To: transceiver design team
Subject: kick-off, CWDM SFP transceiver, 1550 nm

Network operators need a hot-pluggable module that links two switches over long single-mode fibre, one fibre each way, on the 1550 nm CWDM channel. Technicians swap it from the front of a running switch.

**Performance**
- 1.25 Gb/s over 80 km.
- 3.1 to 3.5 V supply, 1 W at most, plug-in surge under 30 mA above the running current.
- Case 0 to 70 °C.

**Fits (INF-8074, SFF-8432, IEC 61754-20)**
- Cage 14 x 8.95 mm inside. Module section 13.55 x 8.55 mm, 47.5 mm from stop to rear, open below for the last 10.4 mm.
- Card edge 9.2 x 1.0 mm, 20 contacts at 0.8 mm, underside 2.25 mm above the module's underside, ending 3.2 mm inside the rear.
- The cage's sprung tongue takes a catch 2.5 mm behind the stop, at most 2.65 long, 2.6 wide and 0.65 mm high.
- Duplex LC, 6.25 mm pitch.
- The module must ground to the cage all round its mouth.

**Outside the cage, latched**
- At most 10 mm long and 15.5 mm wide, 2.5 mm above and 2 mm below the module's section. Neighbouring ports need the rest.

**Handling**
- Push in with 18 N at most; pull out with 12.5 N at most once released.
- Latched, it holds a 90 N pull.
- One finger releases it with under 10 N, without tools. It must then offer something to pull on.
- It must not release while a cable is fitted.
- 25 g at most.
- Ports protected from dust until first use. Rating and serial code readable from outside.

**Business**
- 200,000 a year, all wavelengths on one set of tools.
- A mid-priced product in a hard market: unit cost matters more than tooling cost.
- We have electronics assembly, optical test and light mechanical assembly. Outside suppliers cover machining, casting, moulding, presswork, wire and spring work, plating, circuit boards, printing and optical components.

# The design

Positions are in millimetres: x runs back from the stop, z up from the module's underside.

**What the brief fixes**

1. **Three loads govern.** A 90 N cable pull goes into the cage's tongue. A finger gives under 10 N to release, and the hand then pulls with up to 12.5 N. The cage leaves 0.225 a side and 0.2 above and below, and the grounding springs must bridge that gap.

**Carrier and skin**

2. **A zinc body, open below, inside a thin spring sleeve.** Two cast halves would screen well, but castings cannot spring against the cage, so they would need a sheet part as well. A lower casting with a 0.6 wall would also leave 1.65 under the board; 0.1 sheet leaves 2.15. An all-sheet housing would need a separate port block, and a joint to carry the 90 N.

3. **Body: hot-chamber die-cast zinc, nickel plated.** One casting holds ports, latch pivots, optics and board in register. The LC limits leave the ports no draft, so one slide forms them from the front. Most other features draw up or down, and the main walls have 0.5 to 1° of draft. The roof is 0.7 thick over the optical cans and the rear side walls are about 0.64.

4. **Shell: 0.1 stainless 301 strip.** Sixteen fingers surround the mouth: six on top, three on each side, four below. Each rises 2.6 x sin 10° = 0.45, so the shell measures 14.45 x 9.45 over them and they press in a 14 x 8.95 cage. Estimated stress is about 900 MPa in a nominal cage, to be tested. Two arched tabs on top add contact further back.

**Holding 90 N and letting go with one finger**

5. **A wire bail drives a rocker.** A push button under the nose would have only 2 mm of height and give nothing to pull. A sprung slide needs a return spring and a separate handle. The bail is release lever and handle in one, and its top bar must swing across the ports, where a cable stands.

6. **The rocker needs no spring.** The bail's wire ends are cranks with 1.1 throw, running between two jaws. They draw the post in and also drive it out. With the bail open, the rocker tips atan(1.1 / 4.14) = 14.9°. The post's face is 4.4 behind the pivot, so it rises 4.4 x sin 14.9° = 1.13. Less its 0.6 height, it ends 0.53 inside the shell.

7. **The rocker is die-cast zinc.** Its arm is 3.8 x 1.05. With 90 N at the middle of the post, stress is 90 x 0.825 / 0.70 + 90 / 4.0 = 129 MPa. At the post's tip it is 168 MPa, against a yield of about 221 at room temperature. Each 1.5 pin sees 45 x 0.7 / 0.33 = 95 MPa, and each rear prong of the body 45 x 0.45 / 0.267 = 76 MPa. A tip load also tries to turn the rocker, but puts only about 0.3 N on the grip.

8. **The bail is 0.8 stainless spring wire.** Its legs pass outside the port block and measure 14.0 over all. A moulded TPU sleeve on the top bar snaps over a ridge on the nose. The wire must give about 0.25, which I estimate at 4 to 6 N on the grip.

**Light and electronics**

9. **Transmitter: a bought DFB laser unit at 1551 nm.** A Fabry-Perot laser about 2 nm wide would spread pulses by 17 ps/nm/km x 2 x 80 = 2,700 ps, against a bit of 800 ps. At 0.1 nm the spread is about 140 ps. The receiver is a bought PIN diode with preamplifier. Both have insulated LC barrels, which help keep the case apart from circuit ground.

10. **One retainer clamps both optics.** Glue would need curing time and prevent rework. The body's saddles hold the 2.9 necks from above and the retainer's from below. A 0.1 gap between the castings makes the screw clamp the necks. Flex tails with a loop keep this load off the solder.

11. **Board: four-layer FR4, 1.0 thick.** Two lugs and a slotted bulkhead locate it, and one screw clamps it to a boss. A supply switch ramps the input in 3 ms: 11 µF x 3.3 V / 3 ms = 12 mA.

**Dust and identity**

12. **A TPE plug closes both ports.** Its 13.0 wide head stands before the bail's legs, which are 12.4 apart inside, so the bail stays shut in transit. A polyester label lies on the sunken roof, below the shell's top face.

**Making at 200,000 a year**

- Body: die cast, tumbled, plated; prongs staked at assembly.
- Rocker and retainer: die cast, tumbled, plated. The rocker parts in its middle plane, so the pins lie along the pull.
- Shell: progressive die, closed over a mandrel. One thickness throughout; bend radii 0.4 or more inside.
- Bail: CNC wire former, one bend radius of 1.0.
- Grip sleeve: moulded over the bail. Dust plug: injection moulded.
- Board: etched, hard-gold edge, reflowed. Label: steel-rule die.
- Bought: both optical units and thread-forming screws, 1.6 x 5 and 1.6 x 4.

**Assembly**

1. Solder the optics' flex tails to the board.
2. Lay board and optics into the upturned body.
3. Fit the retainer; drive both screws.
4. Lay the bail, grip moulded on, open into its forks and shut it.
5. Hook the rocker's jaws over the cranks, swing its pins into their forks and stake all the prongs.
6. Slide the shell on from the rear until its lips stop in their grooves. Push in the lock tabs and straps.
7. Calibrate, code, label, plug.

**Check against the brief**

- Section, length, rear opening and card edge: met at nominal size; 13.55 x 8.55, 47.5 long, card end 3.2 inside the rear. The 20 contacts depend on the board's artwork, to be checked there.
- Catch: met at nominal size; 2.6 x 2.6 x 0.6, 2.5 behind the stop. Its width is right on the limit, so the casting may only vary downward.
- LC ports: met at nominal; 4.69 square at 6.25 pitch.
- Outside the cage, latched: met with the dust plug out; 8.8 long, 14.0 wide, 2.0 above, 1.5 below.
- Grounding all round: met at nominal size; contact force to be tested.
- 90 N: not shown when hot. 168 MPa at worst passes cold, but zinc loses nearly a quarter of its strength by 70 °C, which uses up the margin. The rocker's arm must be thicker; pull test to follow.
- 18 N in, 12.5 N out: to be tested. Shell friction is estimated at 2 to 3 N, and the host's contacts add to it.
- Release under 10 N, no tools, with a handle: estimated 4 to 6 N, to be tested.
- No release with a cable fitted: to be tested with common plugs. The bar cannot pass them, but their levers must stop it early, well before the 39° at which the post is flush.
- Mass: met, about 19 g against 25 g.
- Power: 0.8 W in normal running; the peak against 1 W, and the supply range, to be tested. Surge: 12 mA by calculation, to be tested.
- 0 to 70 °C: to be tested. There are no gap pads, and I expect the board about 23 K above the case. That makes 93 °C at worst: the chips must be rated for it, or pads added.
- 1.25 Gb/s over 80 km: to be tested, once launch power and receiver sensitivity are set against about 20 dB of fibre loss.
- Dust: both ports are plugged and the barrels capped, but with clearance, not sealed; to be tested. Label: met, readable with the module out of its cage.
- 200,000 a year on one set of tools: the processes suit it; capacity to be tested. Unit cost: not costed.

**Trade-offs, the first and third still open**

- Play in pins and jaws cuts the post's 0.53 withdrawal to about 0.3, and the worst castings leave it only flush. Pins and jaws need closer limits, or the cranks more throw.
- Forced against its shoulders, the open bail starts to yield at about 12 N. Thicker wire would stiffen the snap.
- A hard cable tug can flatten the floor fingers and set them slightly. Their remaining rise has to be calculated against the 0.2 gap, and their angle increased if it falls short.
- The tipped rocker rises about 0.4 above the floor of the empty ports.

design.py (build123d, millimetres) builds the pieces and their assembly, and ends with product, the parts list, where each made piece names the folder of its shop programs. Its other words: bodies: what moves as one, the first standing still; joins: how the copies of a body hold; joints: a tree, each at 0 in the pose drawn; after: joints that move first; holds_by: the pair that keeps a setting, or hand, or load; loose: taken away before the rest moves; stops: copies that meet at the end of a range; loops: pins that close a linkage; order: each copy with the way it comes from, and how far; show: about six seconds of the product at work; stands: false if it is held, hung or bolted down; mounted: what a wall, door or bench holds; set: formed after fitting; along: threaded on before the wire is fixed; part_of: the larger machine; in_place: wound, tied or threaded where it sits; yearly: how many are made in a year; spec: the ratings, loads, sizes and flows of such a product; turn: leaves its place by turning; tools: tool points with their payload.

FILE: design.py
"""SFP optical transceiver, duplex LC, CWDM 1550 nm.

Places are given in the module's frame: x from the stop toward the card edge, z from the shell's underside.
"""
from math import atan2, cos, degrees, radians, sin, tan

from build123d import *


# SFP module, INF-8074 and SFF-8432
WIDTH, HEIGHT, LENGTH, UNDER = 13.55, 8.55, 47.5, 1.5
FLOOR_END, OPEN_W = 37.1, 11.9  # open underneath from here
POST_X, POST_L, POST_W, POST_H = 2.5, 2.6, 2.6, 0.6  # latch post
CARD_Z, CARD_T, CARD_W, CARD_END = 2.25, 1.0, 9.2, 44.3  # card edge

# LC duplex receptacle, IEC 61754-20; its limits leave the ports no draft
PORT, PORT_PITCH, AXIS_Z = 4.69, 6.25, 4.2
PORT_YS = (PORT_PITCH / 2, -PORT_PITCH / 2)  # transmit, receive
PORT_FLOOR, PORT_SIDE = AXIS_Z - PORT / 2, (PORT_PITCH + PORT) / 2
KEY_W, KEY_Z, LEVER_W, RAIL_Z, EAR_Z = 3.5, 7.6, 2.7, 7.15, 7.9
MOUTH_X, SHOULDER_X, CATCH_X, WINDOW_END = -7.7, -5.6, -3.8, -1.6
KEY_STEP_X, KEY_END_Z, LEAD_IN = 3.3, 7.45, 0.2  # the keyway is lower over the lever's root
STUB_X, BARREL_L, BARREL_D, FERRULE_D = CATCH_X + 9.9, 4.0, 2.9, 1.25

# Shell, of spring strip
SHEET, BEND_R, SHELL_X, SHELL_END, SEAM = 0.1, 0.4, 0.2, 47.2, 0.2
CORNER = BEND_R + SHEET
FINGER_X, FINGER_BEND, FINGER_W, SLIT, FINGER_ANGLE = 3.0, 2.8, 1.65, 0.4, 10  # the fingers still press in the largest cage
NOTCH_X, NOTCH_W = 5.5, 4.1  # in the floor, for the rocker
TOP_FINGERS = [(SEAM + FINGER_W) / 2 + i * (FINGER_W + SLIT) for i in range(3)]
SIDE_FINGERS = [HEIGHT / 2 + i * (FINGER_W + SLIT) for i in (-1, 0, 1)]
FLOOR_FINGERS = [(NOTCH_W + FINGER_W) / 2 + i * (FINGER_W + SLIT) for i in range(2)]
TAB_X, TAB_Y, TAB_W, TAB_LEG, TAB_ANGLE, TAB_R, TAB_WINDOW = 9.0, 2.7, 2.0, 2.35, 9, 3.5, (3.9, 9.5)
TAB_ROOM_L, TAB_ROOM_Z = 3.5, 8.05  # in the body, under the tabs' tips
VEE_X, VEE_END, VEE_Y = 10.7, 15.5, 6.1
LIP_X, LIP_Y, LIP_Z = 16.1, 5.4, 7.3
LOCK_X, LOCK_Z, LOCK_L, LOCK_H, LOCK_SLIT = 20.2, 4.8, 2.2, 1.4, 0.3
STRAP_X, STRAP_Z, STRAP_L, STRAP_W, STRAP_DEPTH = 33.9, 1.8, 1.8, 1.1, 0.25
TAIL = [(FLOOR_END, 0.6), (45.0, 1.0), (SHELL_END, 2.7)]  # lower edge of the side walls

# Body
DRAFT, PLAY, EDGE_R, ROOT_R, FIT = 1, 0.03, 0.2, 0.4, 0.1
INSET = SHEET + PLAY
NOSE_L, NOSE_W, NOSE_BEVEL = 8.8, 13.7, (0.8, 0.3)
RECESS_X, RECESS_Y, CHEEK_R, CHEEK_Z = -7.4, PORT_SIDE + 0.6, 1.0, 6.1
RIDGE_R, RIDGE_H = 0.3, 0.4  # the grip snaps over it
FOOT_L, FOOT_W, FOOT_Y = 1.4, 1.4, 5.8
ROOF_Z, ROOF_Y = 7.9, 4.85
CEILING_Z, CAN_ROOM, CAN_ROOM_W, WALL_Y, WALL_END = 6.5, 0.7, 10.2, 5.7, 47.0
NECK_END, ARCH_Z, ARCH_END, SEAT_Z, LEG_X = 10.0, 5.9, LOCK_X - 0.2, CARD_Z + CARD_T, 34.6
WALL_EDGE = [(NECK_END, 0), (NECK_END + ARCH_Z * tan(radians(DRAFT)), ARCH_Z), (ARCH_END - 0.05, ARCH_Z), (ARCH_END, SEAT_Z), (LEG_X, SEAT_Z),
             (LEG_X + 0.1, 0), (FLOOR_END - 0.7, 0), *[(x, z + FIT) for x, z in TAIL]]  # lower edge of the side walls
SADDLE_X, SADDLE_T, SADDLE_D, HATCH_X, CLAMP_X = 5.7, 0.85, 3.0, 1.9, 8.5  # for the optics
CHANNEL_X, CHANNEL_END, CHANNEL_W, CHANNEL_Z = -8.1, -1.6, 4.0, PORT_FLOOR - 0.6  # for the latch, under the ports' floor
ARM_ROOM_Z = 2.4  # under the ports' divider, for the tipped rocker's arm
BOSS_X, BOSS_D, PILOT_D, BULKHEAD_X, BULKHEAD_T = 32.8, 3.2, 1.35, 35.9, 1.0
LUG_X, LUG_Y, LUG_R = 26.0, 6.6, 1.1  # in the board's notches
PRONG_T, PRONG_W, THROAT, LIP_T, RIB_T = 1.0, 1.6, 0.65, 0.15, 0.5  # THROAT: of the pin's diameter
STOP_W, STOP_L, STOP_TIP = 1.1, 2.0, 0.6  # shoulders for the open bail

# Latch
WIRE, WIRE_R, BAIL_Y, BAIL_FRONT, BAIL_KNEE, PIVOT_Y = 0.8, 1.0, 6.6, -8.25, 7.3, 5.8
GRIP_X, GRIP_Z, GRIP_D, GRIP_L = -4.5, 9.55, 2.0, 10.8
GRIP_AT = Pos(GRIP_X, 0, GRIP_Z) * Rot(Y=-degrees(atan2(GRIP_Z - BAIL_KNEE, GRIP_X - BAIL_FRONT)))  # x along the bail's slant
BAIL_AT, SWING, FORK_Y = Vector(-6.1, 0, -0.45), 93, 4.4
CRANK, CRANK_GAP, CRANK_Y, CRANK_END = 1.1, 0.4, 2.25, 3.2
ROCKER_AT, ROCKER_W, ARM_T, JAW_T, PIN_D, PIN_L = Vector(-1.9, 0, BAIL_AT.Z), CHANNEL_W - 0.2, 1.05, 0.6, 1.5, 6.4
TIP = degrees(atan2(CRANK * sin(radians(SWING)), ROCKER_AT.X - BAIL_AT.X + CRANK * cos(radians(SWING))))  # of the rocker with the bail open

# Optics, retainer and board
FLANGE_D, FLANGE_T, GROOVE_D, HOLDER_X, HEADER_X, CAN_END = 4.0, 0.7, SADDLE_D - FIT, 10.4, 12.8, 14.0
FLEX_T, FLEX_R, FLEX_TOP, FLEX_END, LEAD_PITCH = 0.1, 0.4, 5.9, 16.4, 0.9
RETAINER_RAMP, CLAMP_Z, CLAMP_SCREW_L, HEAD_D = 0.3, 2.3, 5, 3.0
BOARD_X, BOARD_W, TONGUE_X, SCREW_L, SCREW_HOLE = 14.8, 12.0, LEG_X - FIT, 4, 1.8

# Label and dust plug
LABEL_X, LABEL_L, LABEL_W, LABEL_POINT, LABEL_R, LABEL_T = 11.7, 35.1, 9.2, 3.9, 1.4, 0.1
LABEL_OUTLINE = [(0, 0), (LABEL_POINT, -LABEL_W / 2), (LABEL_L, -LABEL_W / 2), (LABEL_L, LABEL_W / 2), (LABEL_POINT, LABEL_W / 2)]
PLUG_L, PLUG_W, PLUG_H, PLUG_DROP = 4.2, 13.0, 7.0, 0.3
PLUG_REACH, PLUG_BORE, PLUG_BORE_L, PLUG_OUT = 13.0, 3.1, 9.0, 25
PLUG_RIB_R, PLUG_RIB_L, PLUG_SQUEEZE = 0.6, 7.0, 0.15

LOW, MID, HIGH = Align.MIN, Align.CENTER, Align.MAX


def both(y):
    return y, -y


def risen(x, z, angle, length):
    """The end of a leaf that runs from (x, z) toward -x, turned up by angle."""
    return x - length * cos(radians(angle)), z + length * sin(radians(angle))


def port_room(start=-NOSE_L - 1):
    """The room of both LC ports, from start to the saddles."""
    with BuildPart() as room:
        with BuildSketch(Plane.YZ.offset(start)):
            with Locations([(y, PORT_FLOOR) for y in PORT_YS]):
                Rectangle(PORT, PORT, align=(MID, LOW))
                Rectangle(KEY_W, KEY_END_Z - PORT_FLOOR, align=(MID, LOW))
        extrude(amount=SADDLE_X - start)
        with Locations([(start, y, RAIL_Z) for y in PORT_YS]):  # the lever's ears pass under the shoulders
            Box(KEY_STEP_X - start, KEY_W, KEY_Z - RAIL_Z, align=(LOW, MID, LOW))
            Box(CATCH_X - start, PORT, EAR_Z - RAIL_Z, align=(LOW, MID, LOW))
        with Locations((start, 0, PORT_FLOOR)):  # common mouth
            Box(MOUTH_X - start, 2 * PORT_SIDE, EAR_Z - PORT_FLOOR, align=(LOW, MID, LOW))
        with BuildSketch(Plane.XY.offset(PORT_FLOOR)):  # lead-ins on the side walls and the divider
            Polygon((start, 0), (start, PORT_SIDE + LEAD_IN), (-NOSE_L, PORT_SIDE + LEAD_IN), (LEAD_IN - NOSE_L, PORT_SIDE),
                    (MOUTH_X + LEAD_IN, PORT_SIDE - PORT), (MOUTH_X, PORT_SIDE - PORT - LEAD_IN), (MOUTH_X, 0))
            mirror(about=Plane.XZ)
        extrude(amount=EAR_Z - PORT_FLOOR)
    return room.part


def forks(at, d, y, staked):
    """Two forks under the nose for a pin of diameter d.

    A rib on each prong's end is staked flat, into a lip under the pin; the punch stops on the prongs.
    """
    r = (d + FIT) / 2
    length = r + LIP_T - at.Z
    with BuildSketch() as lips:
        Rectangle(2 * r, r + LIP_T, align=(MID, HIGH))
        Rectangle(THROAT * d, length, align=(MID, HIGH), mode=Mode.SUBTRACT)
        Circle(r, mode=Mode.SUBTRACT)
    with BuildPart() as prongs:
        with BuildSketch(*[Plane.XZ.offset(side) for side in both(y)]):
            with Locations([(at.X + x, 0) for x in both(r + PRONG_T / 2)]):
                Rectangle(PRONG_T, length, align=(MID, HIGH))
            if staked:
                with Locations((at.X, at.Z)):
                    add(lips.sketch)
            else:
                with Locations([(at.X + x, -length) for x in both(r + RIB_T / 2)]):
                    Rectangle(RIB_T, lips.sketch.area / 2 / RIB_T, align=(MID, HIGH))
        extrude(amount=PRONG_W / 2, both=True)
    return prongs.part


def saddles(z):
    """Troughs for the necks of both optics, with room for their rear flanges."""
    with BuildPart() as room:
        for x, length, d in ((SADDLE_X - FLANGE_T, HOLDER_X - SADDLE_X + FLANGE_T, SADDLE_D), (SADDLE_X + SADDLE_T, FLANGE_T + 3 * FIT, FLANGE_D + 3 * FIT)):
            with BuildSketch(Plane.YZ.offset(x)):
                with Locations([(y, z) for y in PORT_YS]):
                    Circle(d / 2)
            extrude(amount=length)
    return room.part


def nose():
    side, (bevel_l, bevel_w) = NOSE_W / 2, NOSE_BEVEL
    with BuildPart() as block:
        # Cheeks, cut back in front for the bail's arms
        with BuildSketch():
            Polygon((-NOSE_L, 0), (0, 0), (0, side - bevel_w), (-bevel_l, side), (-NOSE_L, side))
            mirror(about=Plane.XZ)
        extrude(amount=HEIGHT, taper=DRAFT)
        fillet(edges().group_by(Axis.Z)[-1], EDGE_R)
        with BuildSketch(Plane.XZ):
            with BuildLine():
                heel = RadiusArc((RECESS_X + CHEEK_R, 0), (RECESS_X, CHEEK_R), CHEEK_R)
                scoop = RadiusArc((MOUTH_X + CHEEK_R, CHEEK_Z), (SHOULDER_X, KEY_Z), -1.5 * CHEEK_R)
                Polyline(heel @ 1, (RECESS_X, CHEEK_Z), scoop @ 0)
                Polyline(scoop @ 1, (GRIP_X, HEIGHT), (-NOSE_L, HEIGHT), (-NOSE_L, 0), heel @ 0)
            make_face()
        extrude(amount=side, both=True, mode=Mode.SUBTRACT)

        # Port block between them; its top falls away in front of the latch shoulders
        with Locations((-NOSE_L, 0, 0)):
            Box(NOSE_L + CATCH_X, 2 * RECESS_Y, HEIGHT, align=(LOW, MID, LOW))
        with BuildSketch(Plane.XZ) as fall:
            with Locations((SHOULDER_X, RAIL_Z)):
                Rectangle(NOSE_L, HEIGHT, align=(HIGH, LOW))
            fillet(fall.vertices(), EAR_Z - RAIL_Z)
        extrude(amount=side, both=True, mode=Mode.SUBTRACT)

        # Ridge between the lever slots: the bail springs as its grip rides over, and clicks shut behind it
        with BuildSketch(Plane.XZ):
            with Locations((SHOULDER_X, HEIGHT)):
                Rectangle(2 * RIDGE_R, RIDGE_H - RIDGE_R, align=(LOW, LOW))
            with Locations((SHOULDER_X + RIDGE_R, HEIGHT + RIDGE_H - RIDGE_R)):
                Circle(RIDGE_R)
        extrude(amount=(PORT_PITCH - LEVER_W) / 2, both=True)
    return block.part


def board_room():
    """It leaves side walls with an arch for cans and lock tabs, a seat and two lugs for the board, and a tail that backs the shell."""
    slope = tan(radians(DRAFT))
    with BuildPart() as room:
        for x, width, draft in ((NECK_END, 2 * WALL_Y, DRAFT), (BULKHEAD_X, OPEN_W + CEILING_Z * slope, DRAFT / 2)):
            with BuildSketch():
                with Locations((x, 0)):
                    Rectangle(LENGTH, width, align=(LOW, MID))
            extrude(amount=CEILING_Z, taper=draft)
            fillet(edges().group_by(Axis.Z)[-1].filter_by(Axis.X).sort_by(Axis.X)[-2:], ROOT_R)
        with BuildSketch(Plane.XZ):
            Polygon((SHELL_END, -1), *WALL_EDGE[::-1], (NECK_END, -1))
        extrude(amount=WIDTH, both=True)
        with Locations([(LUG_X, y, 0) for y in both(LUG_Y)]):
            Cone(LUG_R - SEAT_Z * slope, LUG_R + SEAT_Z * slope, 2 * SEAT_Z, align=(MID, MID, LOW), mode=Mode.SUBTRACT)
    return room.part


def tray():
    """What lies inside the shell; but for its roof."""
    with BuildPart() as block:
        with BuildSketch(Plane.XY.offset(INSET)):
            with Locations((WALL_END, 0)):
                Rectangle(WALL_END - WINDOW_END, WIDTH - 2 * INSET, align=(HIGH, MID))
        extrude(amount=HEIGHT - 2 * INSET, taper=DRAFT / 2)
        chamfer(edges().filter_by(Axis.X), BEND_R - FIT)
        with Locations((LENGTH, 0, CEILING_Z)):
            Box(LENGTH - FLOOR_END, 2 * ROOF_Y, ROOF_Z - CEILING_Z, align=(HIGH, MID, LOW))

        # Sunken roof for the label, and grooves that the shell's lips hook into and stop in
        with BuildSketch(Plane.XY.offset(ROOF_Z)):
            Polygon((VEE_X, 0), (LENGTH, 0), (LENGTH, WIDTH), (VEE_END, WIDTH), (VEE_END, VEE_Y))
            mirror(about=Plane.XZ)
        extrude(amount=HEIGHT, mode=Mode.SUBTRACT)
        with Locations([(LIP_X, y, LIP_Z - FIT) for y in both((ROOF_Y + LIP_Y + INSET) / 2)]):
            Box(LENGTH, LIP_Y + INSET - ROOF_Y, HEIGHT, align=(LOW, MID, LOW), mode=Mode.SUBTRACT)

        # Room into which the shell's grounding tabs spring
        with Locations([(TAB_WINDOW[0], y, TAB_ROOM_Z) for y in both(TAB_Y)]):
            Box(TAB_ROOM_L, TAB_W + 2 * SLIT, HEIGHT, align=(LOW, MID, LOW), mode=Mode.SUBTRACT)

        # Room for cans and board
        add(board_room(), mode=Mode.SUBTRACT)
        with Locations((HOLDER_X - 2 * FIT, 0, CEILING_Z)):
            Box(BOARD_X - HOLDER_X, CAN_ROOM_W, CAN_ROOM, align=(LOW, MID, LOW), mode=Mode.SUBTRACT)

        # Boss for the board's screw
        with BuildSketch(Plane.XY.offset(SEAT_Z)):
            with Locations((BOSS_X, 0)):
                Circle(BOSS_D / 2)
        extrude(amount=CEILING_Z - SEAT_Z, taper=-DRAFT)
        fillet(edges(Select.LAST).filter_by(GeomType.CIRCLE).sort_by(Axis.Z)[-1], ROOT_R)

        # Bulkhead that screens the chips; its slot centres the card edge
        with BuildPart():
            with BuildSketch(Plane.XY.offset(INSET)):
                with Locations((BULKHEAD_X, 0)):
                    Rectangle(BULKHEAD_T, OPEN_W + 2 * FIT)
            extrude(amount=CEILING_Z, taper=-DRAFT)
            with Locations((BULKHEAD_X, 0, 0)):
                Box(2 * BULKHEAD_T, CARD_W + FIT, SEAT_Z + 2 * FIT, align=(MID, MID, LOW), mode=Mode.SUBTRACT)
    return block.part


def make_body(staked=True):
    with BuildPart() as body:
        add([nose(), tray()])

        # Ports, latch windows and lever slots
        add(port_room(), mode=Mode.SUBTRACT)
        with Locations([(CATCH_X, y, RAIL_Z) for y in PORT_YS]):
            Box(WINDOW_END - CATCH_X, PORT, HEIGHT, align=(LOW, MID, LOW), mode=Mode.SUBTRACT)
            Box(NOSE_L, LEVER_W, HEIGHT, align=(HIGH, MID, LOW), mode=Mode.SUBTRACT)

        # Hatch and saddles for the optics, which lie against the saddles' crowns
        with Locations((HATCH_X, 0, 0)):
            Box(SADDLE_X - HATCH_X, 2 * PORT_SIDE, PORT_FLOOR + FIT, align=(LOW, MID, LOW), mode=Mode.SUBTRACT)
        with BuildSketch():
            with Locations((SADDLE_X - FIT, 0)):
                Rectangle(HOLDER_X - SADDLE_X, 2 * (PORT_SIDE + FIT), align=(LOW, MID))
        extrude(amount=AXIS_Z + FIT / 2, taper=DRAFT, mode=Mode.SUBTRACT)
        add(saddles(AXIS_Z - FIT / 2), mode=Mode.SUBTRACT)

        # Cored pilot holes for both screws
        for x, z, tip in ((BOSS_X, SEAT_Z, CARD_Z + SCREW_L), (CLAMP_X, AXIS_Z, CLAMP_Z + CLAMP_SCREW_L)):
            with BuildSketch(Plane.XY.offset(z)):
                with Locations((x, 0)):
                    Circle(PILOT_D / 2)
            extrude(amount=tip + 0.5 - z, taper=DRAFT / 2, mode=Mode.SUBTRACT)

        # Channel for the rocker, whose upper jaw stops against its roof
        with BuildSketch(Plane.XZ):
            Polygon((CHANNEL_X, 0), (SADDLE_X, 0), (SADDLE_X, ARM_ROOM_Z), (CHANNEL_END, ARM_ROOM_Z), (CHANNEL_END, CHANNEL_Z), (CHANNEL_X, JAW_T + PLAY))
        extrude(amount=CHANNEL_W / 2, both=True, mode=Mode.SUBTRACT)

        # Feet that stop against the cage's mouth
        with BuildSketch(*[Plane.XZ.offset(y) for y in both(FOOT_Y)]) as foot:
            Rectangle(FOOT_L, UNDER, align=(HIGH, HIGH))
            chamfer(foot.vertices().group_by(Axis.Y)[0].sort_by(Axis.X)[-1], FOOT_L / 2)
        extrude(amount=FOOT_W / 2, both=True)

        # Pivot forks, and shoulders that catch the open bail's legs
        with Locations(ROCKER_AT):
            Cylinder((PIN_D + FIT) / 2, CHANNEL_W + 2 * PRONG_W, rotation=(90, 0, 0), mode=Mode.SUBTRACT)
        add([forks(BAIL_AT, WIRE, FORK_Y, staked), forks(ROCKER_AT, PIN_D, (CHANNEL_W + PRONG_W) / 2, staked)])
        with BuildSketch(*[Plane.XZ.offset(y) for y in both(FORK_Y + (PRONG_W + STOP_W) / 2)]):
            face = BAIL_AT.X + (WIRE + FIT) / 2
            Polygon((face, 0), (face, -UNDER), (face + STOP_TIP, -UNDER), (face + STOP_L, 0))
        extrude(amount=STOP_W / 2, both=True)
    return body.part

def make_shell(locked=True):
    mid = SHEET / 2
    wall, top = WIDTH / 2 - mid, HEIGHT - mid  # middle planes of the sheet
    with BuildPart() as finger:
        with BuildSketch(Plane.XZ):
            with BuildLine():
                FilletPolyline((FINGER_X, 0), (FINGER_BEND, 0), risen(FINGER_BEND, 0, FINGER_ANGLE, FINGER_BEND - SHELL_X), radius=BEND_R + mid)
            trace(line_width=SHEET)
        extrude(amount=FINGER_W / 2, both=True)
    with BuildPart() as shell:
        # Sleeve with its seam on top
        with BuildSketch(Plane.YZ.offset(SHELL_X)):
            with Locations((0, HEIGHT / 2)):
                RectangleRounded(WIDTH, HEIGHT, CORNER)
                RectangleRounded(WIDTH - 2 * SHEET, HEIGHT - 2 * SHEET, BEND_R, mode=Mode.SUBTRACT)
                Rectangle(SEAM, HEIGHT, align=(MID, LOW), mode=Mode.SUBTRACT)
        extrude(amount=SHELL_END - SHELL_X)

        # Openings in the top, the sides and the floor
        with BuildSketch(Plane.XY.offset(HEIGHT)):
            Polygon((VEE_X, 0), (VEE_END, -VEE_Y), (LENGTH, -VEE_Y), (LENGTH, VEE_Y), (VEE_END, VEE_Y))
            with Locations([(TAB_WINDOW[0], y) for y in both(TAB_Y)]):
                Rectangle(TAB_WINDOW[1] - TAB_WINDOW[0], TAB_W + 2 * SLIT, align=(LOW, MID))
        extrude(amount=-CORNER, mode=Mode.SUBTRACT)
        with BuildSketch(Plane.XZ):
            Polygon((FLOOR_END, 0), (SHELL_END, 0), *TAIL[::-1])
            with Locations((0, SIDE_FINGERS[0] - FINGER_W / 2 - SLIT)):
                Rectangle(FINGER_X, HEIGHT, align=(LOW, LOW))
            with Locations((LOCK_X, LOCK_Z)):
                Rectangle(LOCK_L, LOCK_H, align=(HIGH, MID))
            with Locations((STRAP_X, STRAP_Z)):
                Rectangle(STRAP_L, STRAP_W + 2 * LOCK_SLIT)
        extrude(amount=WIDTH, both=True, mode=Mode.SUBTRACT)
        with BuildSketch():
            Rectangle(FINGER_X, 2 * (FLOOR_FINGERS[-1] + SLIT) + FINGER_W, align=(LOW, MID))
            Rectangle(NOTCH_X, NOTCH_W, align=(LOW, MID))
        extrude(amount=SHEET, mode=Mode.SUBTRACT)

        # Grounding fingers all round
        with Locations([Pos(0, y, top) for f in TOP_FINGERS for y in both(f)]
                       + [Pos(0, s * wall, z) * Rot(X=-s * 90) for z in SIDE_FINGERS for s in both(1)]
                       + [Pos(0, y, mid) * Rot(X=180) for f in FLOOR_FINGERS for y in both(f)]):
            add(finger.part)

        # Arched grounding tabs
        with BuildSketch(*[Plane.XZ.offset(y) for y in both(TAB_Y)]):
            with BuildLine():
                crest = risen(TAB_X, top, TAB_ANGLE, TAB_LEG)
                FilletPolyline((TAB_WINDOW[1], top), (TAB_X, top), crest, risen(*crest, -TAB_ANGLE, TAB_LEG), radius=(BEND_R + mid, TAB_R + mid))
            trace(line_width=SHEET)
        extrude(amount=TAB_W / 2, both=True)

        # Lips turned down beside the label
        with BuildSketch(Plane.YZ.offset(LIP_X)):
            with BuildLine():
                FilletPolyline((VEE_Y, top), (LIP_Y + mid, top), (LIP_Y + mid, LIP_Z), radius=BEND_R + mid)
            trace(line_width=SHEET)
            mirror(about=Plane.YZ)
        extrude(amount=SHELL_END - LIP_X)

        # Lock tabs and straps, pushed in against the edges of the body's walls once the shell is on
        with BuildSketch(Plane.XY.offset(LOCK_Z)):
            with BuildLine():
                if locked:
                    root = JernArc((LOCK_X, wall), (-1, 0), BEND_R + mid, 90)
                    PolarLine(root @ 1, LOCK_L - LOCK_SLIT - root.length, -90)
                else:
                    PolarLine((LOCK_X, wall), LOCK_L - LOCK_SLIT, 180)
            trace(line_width=SHEET)
            mirror(about=Plane.XZ)
        extrude(amount=LOCK_H / 2 - LOCK_SLIT, both=True)
        with BuildSketch(Plane.XY.offset(STRAP_Z)):
            with BuildLine():
                for y in (wall - mid, wall + mid):
                    (ThreePointArc if locked else Polyline)((STRAP_X - STRAP_L / 2, y), (STRAP_X, y - STRAP_DEPTH * locked), (STRAP_X + STRAP_L / 2, y))
                for x in both(STRAP_L / 2):
                    Line((STRAP_X + x, wall - mid), (STRAP_X + x, wall + mid))
            make_face()
            mirror(about=Plane.XZ)
        extrude(amount=STRAP_W / 2, both=True)
    return shell.part


def bail_path():
    """Corners of the bail's wire about its pivot, from one cranked end over the top bar to the other."""
    front, grip = BAIL_FRONT - BAIL_AT.X, Vector(GRIP_X, 0, GRIP_Z) - BAIL_AT
    half = [(-CRANK, CRANK_GAP / 2, 0), (-CRANK, CRANK_Y, 0), (0, CRANK_END, 0), (0, PIVOT_Y, 0),
            (front, BAIL_Y, 0), (front, BAIL_Y, BAIL_KNEE - BAIL_AT.Z), (grip.X, BAIL_Y, grip.Z)]
    return [Vector(p) for p in half + [(x, -y, z) for x, y, z in half[::-1]]]


def make_bail():
    with BuildPart() as bail:
        with BuildLine() as path:
            FilletPolyline(bail_path(), radius=WIRE_R)
        with BuildSketch(Plane(bail_path()[0], z_dir=(0, 1, 0))):
            Circle(WIRE / 2)
        sweep(path=path.wire())
    return bail.part


def make_grip_sleeve():
    with BuildPart() as sleeve:
        with BuildSketch(Plane.XZ):
            Circle(GRIP_D / 2)
            Circle(WIRE / 2, mode=Mode.SUBTRACT)
        extrude(amount=GRIP_L / 2, both=True)
    return sleeve.part


def make_rocker():
    """Seesaw about its pins: the bail's cranks run between its jaws, and both draw the post in and hold it out."""
    jaw_x, tail = BAIL_AT.X - CRANK - JAW_T, POST_X + POST_L
    step = ROCKER_AT.X + PIN_D  # stays in front of the cage's mouth
    side_view = Plane(-ROCKER_AT, x_dir=(1, 0, 0), z_dir=(0, -1, 0))
    with BuildPart() as rocker:
        with BuildSketch(side_view) as profile:
            Polygon((jaw_x, JAW_T), (jaw_x, -UNDER), (step - 0.5, -UNDER), (step, ROCKER_AT.Z), (step, 0), (tail, 0), (tail, ARM_T / 2),
                    (POST_X, ARM_T), (step, ARM_T))
            chamfer(profile.vertices().group_by(Axis.X)[0], EDGE_R)
            with Locations((jaw_x, BAIL_AT.Z)):
                SlotCenterToCenter(2 * (BAIL_AT.X + 2 * FIT - jaw_x), WIRE + FIT, mode=Mode.SUBTRACT)
        extrude(amount=ROCKER_W / 2, both=True)
        with BuildSketch(Plane(-ROCKER_AT)):  # triangular post
            Polygon((POST_X, -POST_W / 2), (tail, -POST_W / 8), (tail, POST_W / 8), (POST_X, POST_W / 2))
        extrude(amount=-POST_H)
        with BuildSketch(side_view):  # lead-in ramp, over which the cage's tongue springs
            Polygon((POST_X + POST_L / 3, -POST_H), (tail, -POST_H), (tail, 0))
        extrude(amount=POST_W, both=True, mode=Mode.SUBTRACT)
        Cylinder(PIN_D / 2, PIN_L, rotation=(90, 0, 0))
    return rocker.part


def make_retainer():
    """About its screw, which clamps both optics through it; it closes the ports' floor and the screen behind them."""
    front, wall, rear = HATCH_X + FIT - CLAMP_X, SADDLE_X + PLAY - CLAMP_X, NECK_END - CLAMP_X
    with BuildPart() as retainer:
        with BuildSketch():
            with Locations((wall, 0)):
                Rectangle(rear - wall, 2 * PORT_SIDE + FIT, align=(LOW, MID))
        extrude(amount=AXIS_Z - FIT / 2 - INSET, taper=DRAFT)
        chamfer(edges().group_by(Axis.Z)[0].sort_by(Axis.X)[-1], RETAINER_RAMP)  # the shell rides up here
        with BuildSketch():  # floor, on each side of the rocker
            with Locations((front, 0)):
                Rectangle(wall + FIT - front, 2 * PORT_SIDE - FIT, align=(LOW, MID))
                Rectangle(wall + FIT - front, CHANNEL_W, align=(LOW, MID), mode=Mode.SUBTRACT)
        extrude(amount=PORT_FLOOR - INSET)
        with Locations((-CLAMP_X, 0, 0)):
            add(saddles(AXIS_Z + FIT / 2 - INSET), mode=Mode.SUBTRACT)
        with BuildSketch():  # room for the screw's head
            SlotCenterPoint((rear, 0), (0, 0), HEAD_D + 2 * FIT)
        extrude(amount=CLAMP_Z - INSET, mode=Mode.SUBTRACT)
        Hole(SCREW_HOLE / 2)
    return retainer.part


def make_optic(holder_d, header_d, leads):
    """Bought optical unit about its stub's face: insulated LC barrel, grooved flange, TO can and flex tail."""
    groove_end, rise = SADDLE_X + SADDLE_T + FIT, CAN_END + FLEX_T / 2
    steps = [(STUB_X - BARREL_L, BARREL_D), (SADDLE_X - FLANGE_T, FLANGE_D), (SADDLE_X, GROOVE_D), (groove_end, FLANGE_D),
             (groove_end + FLANGE_T, GROOVE_D), (HOLDER_X, holder_d), (HEADER_X, header_d), (CAN_END, 0)]
    fall, land = rise + 2 * FLEX_R + FIT, SEAT_Z + FLEX_T / 2
    with BuildPart() as optic:
        with BuildSketch():
            for (start, d), (end, _) in zip(steps, steps[1:]):
                with Locations((start - STUB_X, 0)):
                    Rectangle(end - start, d / 2, align=(LOW, LOW))
            Rectangle(BARREL_L, FERRULE_D / 2, align=(HIGH, LOW), mode=Mode.SUBTRACT)
        revolve(axis=Axis.X)
        with BuildSketch(Plane((-STUB_X, 0, -AXIS_Z), x_dir=(1, 0, 0), z_dir=(0, -1, 0))):  # its loop keeps loads off the solder
            with BuildLine():
                FilletPolyline((rise, SEAT_Z), (rise, FLEX_TOP), (fall, FLEX_TOP), (fall, land), (FLEX_END, land), radius=FLEX_R)
            trace(line_width=FLEX_T)
        extrude(amount=leads * LEAD_PITCH / 2, both=True)
    return optic.part


def make_board():
    """Bare board about its screw hole."""
    with BuildPart() as board:
        with BuildSketch() as outline:
            with Locations((BOARD_X - BOSS_X, 0)):
                Rectangle(TONGUE_X - BOARD_X, BOARD_W, align=(LOW, MID))
                Rectangle(CARD_END - BOARD_X, CARD_W, align=(LOW, MID))
            fillet(outline.vertices().group_by(Axis.X)[1].sort_by(Axis.Y)[1:3], 0.5)
            with Locations([(LUG_X - BOSS_X, y) for y in both(LUG_Y)]):
                Circle(LUG_R + FIT / 2, mode=Mode.SUBTRACT)
        extrude(amount=CARD_T)
        Hole(SCREW_HOLE / 2)
    return board.part


def make_screw(length):
    """Pan head screw 1.6 that forms its own thread."""
    with BuildPart() as screw:
        Cylinder(HEAD_D / 2, 1.3, align=(MID, MID, LOW))
        fillet(edges().sort_by(Axis.Z)[-1], 0.5)
        Cylinder(0.8, length, align=(MID, MID, HIGH))
    return screw.part


def make_label():
    with BuildPart() as label:
        with BuildSketch() as outline:
            Polygon(LABEL_OUTLINE)
            fillet(outline.vertices(), LABEL_R)
        extrude(amount=LABEL_T)
    return label.part


def make_dust_plug():
    with BuildPart() as plug:
        with BuildSketch(Plane.YZ):
            with Locations((0, -PLUG_DROP)):
                RectangleRounded(PLUG_W, PLUG_H, EDGE_R)
        extrude(amount=-PLUG_L, taper=DRAFT)
        with BuildSketch(Plane.YZ):  # prongs
            with Locations([(y, 0) for y in PORT_YS]):
                Rectangle(PORT - FIT, PORT - FIT)
                Rectangle(KEY_W - 2 * FIT, RAIL_Z - AXIS_Z, align=(MID, LOW))
        extrude(amount=PLUG_REACH, taper=DRAFT / 2)
        with BuildSketch(Plane.YZ):  # ribs, which alone are squeezed by the ports
            with Locations([(y + side, 0) for y in PORT_YS for side in both(PORT / 2 + PLUG_SQUEEZE - PLUG_RIB_R)]):
                Circle(PLUG_RIB_R)
        extrude(amount=PLUG_RIB_L, taper=DRAFT)
        with BuildSketch(Plane.YZ.offset(PLUG_REACH)):  # bores that cap the barrels
            with Locations([(y, 0) for y in PORT_YS]):
                Circle(PLUG_BORE / 2)
        extrude(amount=-PLUG_BORE_L, taper=DRAFT, mode=Mode.SUBTRACT)
    return plug.part


if __name__ == "__main__":
    up = Pos(0, 0, UNDER)
    assembly = Compound(children=[
        up * make_body(),  # Body-1
        up * make_shell(),  # Shell-1
        up * Pos(BAIL_AT) * make_bail(),  # Bail-1
        up * GRIP_AT * make_grip_sleeve(),  # Grip sleeve-1
        up * Pos(ROCKER_AT) * make_rocker(),  # Latch rocker-1
        up * Pos(CLAMP_X, 0, INSET) * make_retainer(),  # Optics retainer-1
        up * Pos(CLAMP_X, 0, CLAMP_Z) * Rot(X=180) * make_screw(CLAMP_SCREW_L),  # Retainer screw-1
        up * Pos(STUB_X, PORT_YS[0], AXIS_Z) * make_optic(5.0, 5.6, 4),  # Transmitter-1
        up * Pos(STUB_X, PORT_YS[1], AXIS_Z) * make_optic(4.7, 5.4, 5),  # Receiver-1
        up * Pos(BOSS_X, 0, CARD_Z) * make_board(),  # Circuit board-1
        up * Pos(BOSS_X, 0, CARD_Z) * Rot(X=180) * make_screw(SCREW_L),  # Board screw-1
        up * Pos(LABEL_X, 0, ROOF_Z) * make_label(),  # Label-1
        up * Pos(-NOSE_L, 0, AXIS_Z) * make_dust_plug(),  # Dust plug-1
    ])

bail_pivot, crank, rocker_pivot = (list(p + Vector(0, 0, UNDER)) for p in (BAIL_AT, BAIL_AT - Vector(CRANK, 0, 0), ROCKER_AT))
lower_jaw = list(Vector(crank) - Vector(0, 0, (WIRE + FIT) / 2))
from_below = {"from": [0, 0, -1], "travel": 12}
product = {
    "name": "CWDM SFP transceiver, 1550 nm, duplex LC",
    "yearly": 200000,
    "pieces": {
        "Body": {"folder": "body", "material": "zinc", "finish": "nickel", "set": True},
        "Shell": {"folder": "shell", "material": "stainless spring steel 301", "finish": "stainless steel", "set": True},
        "Bail": {"folder": "bail", "material": "stainless spring steel 301", "finish": "stainless steel"},
        "Grip sleeve": {"folder": "grip_sleeve", "material": "TPU", "finish": "black plastic"},
        "Latch rocker": {"folder": "rocker", "material": "zinc", "finish": "nickel"},
        "Optics retainer": {"folder": "retainer", "material": "zinc", "finish": "nickel"},
        "Retainer screw": {"bought": "TAPPING 1.6x5"},
        "Transmitter": {"bought": "LC TOSA, TO-56 DFB laser 1551 nm with isolator, monitor diode and flex tail, 0.1 W",
                        "material": "stainless steel 304", "finish": "stainless steel", "grams": 1.2},
        "Receiver": {"bought": "LC ROSA, TO-46 PIN diode with preamplifier and flex tail, 1.25 Gb/s, 3.3 V 0.1 W",
                     "material": "stainless steel 304", "finish": "stainless steel", "grams": 1.0},
        "Circuit board": {"folder": "board", "material": "FR4", "finish": "green"},
        "Board screw": {"bought": "TAPPING 1.6x4"},
        "Label": {"folder": "label", "material": "PET", "finish": "white plastic"},
        "Dust plug": {"folder": "dust_plug", "material": "TPE", "finish": "black rubber"},
    },
    "bodies": {"frame": ["Body-1"], "bail": ["Bail-1", "Grip sleeve-1"], "rocker": ["Latch rocker-1"], "plug": ["Dust plug-1"]},
    "joins": [["Grip sleeve-1", "Bail-1", "overmould"],
              ["Shell-1", "Body-1", "stake"],  # its lock tabs and straps are bent in
              ["Transmitter-1", "Circuit board-1", "solder"], ["Receiver-1", "Circuit board-1", "solder"], ["Label-1", "Body-1", "glue"]],
    "joints": [
        {"name": "plug", "type": "slide", "on": "frame", "moves": "plug", "at": [-NOSE_L, 0, UNDER + AXIS_Z], "axis": [-1, 0, 0],
         "range": [0, PLUG_OUT], "loose": True},
        {"name": "bail", "type": "hinge", "on": "frame", "moves": "bail", "at": bail_pivot, "axis": [0, -1, 0],
         "range": [0, SWING], "after": {"plug": PLUG_OUT}, "holds_by": ["Grip sleeve-1", "Body-1"]},
        {"name": "latch", "type": "hinge", "on": "frame", "moves": "rocker", "at": rocker_pivot, "axis": [0, -1, 0], "range": [0, TIP]},
    ],
    "loops": [{"between": ["rocker", "bail"], "type": "slot", "at": crank, "axis": [0, 1, 0], "along": [1, 0, 0]}],
    "stops": [{"joint": "bail", "at": 0, "between": ["Grip sleeve-1", "Body-1"]}, {"joint": "bail", "at": SWING, "between": ["Bail-1", "Body-1"]}],
    "order": [
        {"put": ["Body-1"]},
        {"group": "board with optics", "steps": [{"put": ["Circuit board-1"]}, {"put": ["Transmitter-1", "Receiver-1"], "from": [-1, 0, 0], "travel": 10}]},
        {"put": ["@board with optics"], **from_below},
        {"put": ["Optics retainer-1"], **from_below},
        {"put": ["Retainer screw-1", "Board screw-1"], **from_below},
        {"group": "bail", "steps": [{"put": ["Bail-1"]}, {"put": ["Grip sleeve-1"], "in_place": "poured"}]},  # moulded on
        {"put": ["@bail"], **from_below, "turn": {"at": bail_pivot, "axis": [0, -1, 0], "angle": SWING}},
        {"put": ["Latch rocker-1"], "from": [2, 0, -1], "travel": 12, "turn": {"at": lower_jaw, "axis": [0, 1, 0], "angle": degrees(atan2(1, 2))}},
        {"put": ["Shell-1"], "from": [1, 0, 0], "travel": 50},
        {"put": ["Label-1"], "from": [0, 0, 1], "travel": 5},
        {"put": ["Dust plug-1"], "from": [-1, 0, 0], "travel": 16},
    ],
    "show": [{"move": {"plug": PLUG_OUT}, "seconds": 1.2}, {"move": {"bail": SWING}, "seconds": 1.8},
             {"move": {"bail": 0}, "seconds": 1.8}, {"move": {"plug": 0}, "seconds": 1.2}],
    "stands": False, "mounted": ["Shell-1"], "part_of": "network switch",
    "spec": {
        "mates": [["Shell-1", "SFP module"], ["Body-1", "LC adapter"]],
        "swap": {"pull": [-1, 0, 0], "grip": "Grip sleeve-1", "release": "bail", "tools": False},
        "work": [{"drive": "bail", "by": "finger", "out": "latch", "travel": TIP}],
        "volts": 3.3, "watts": 0.8, "grams": 19,
        "loads": [{"on": "Latch rocker-1", "newtons": 90, "way": [1, 0, 0], "at": [POST_X, 0, UNDER - POST_H / 2]}],
    },
}
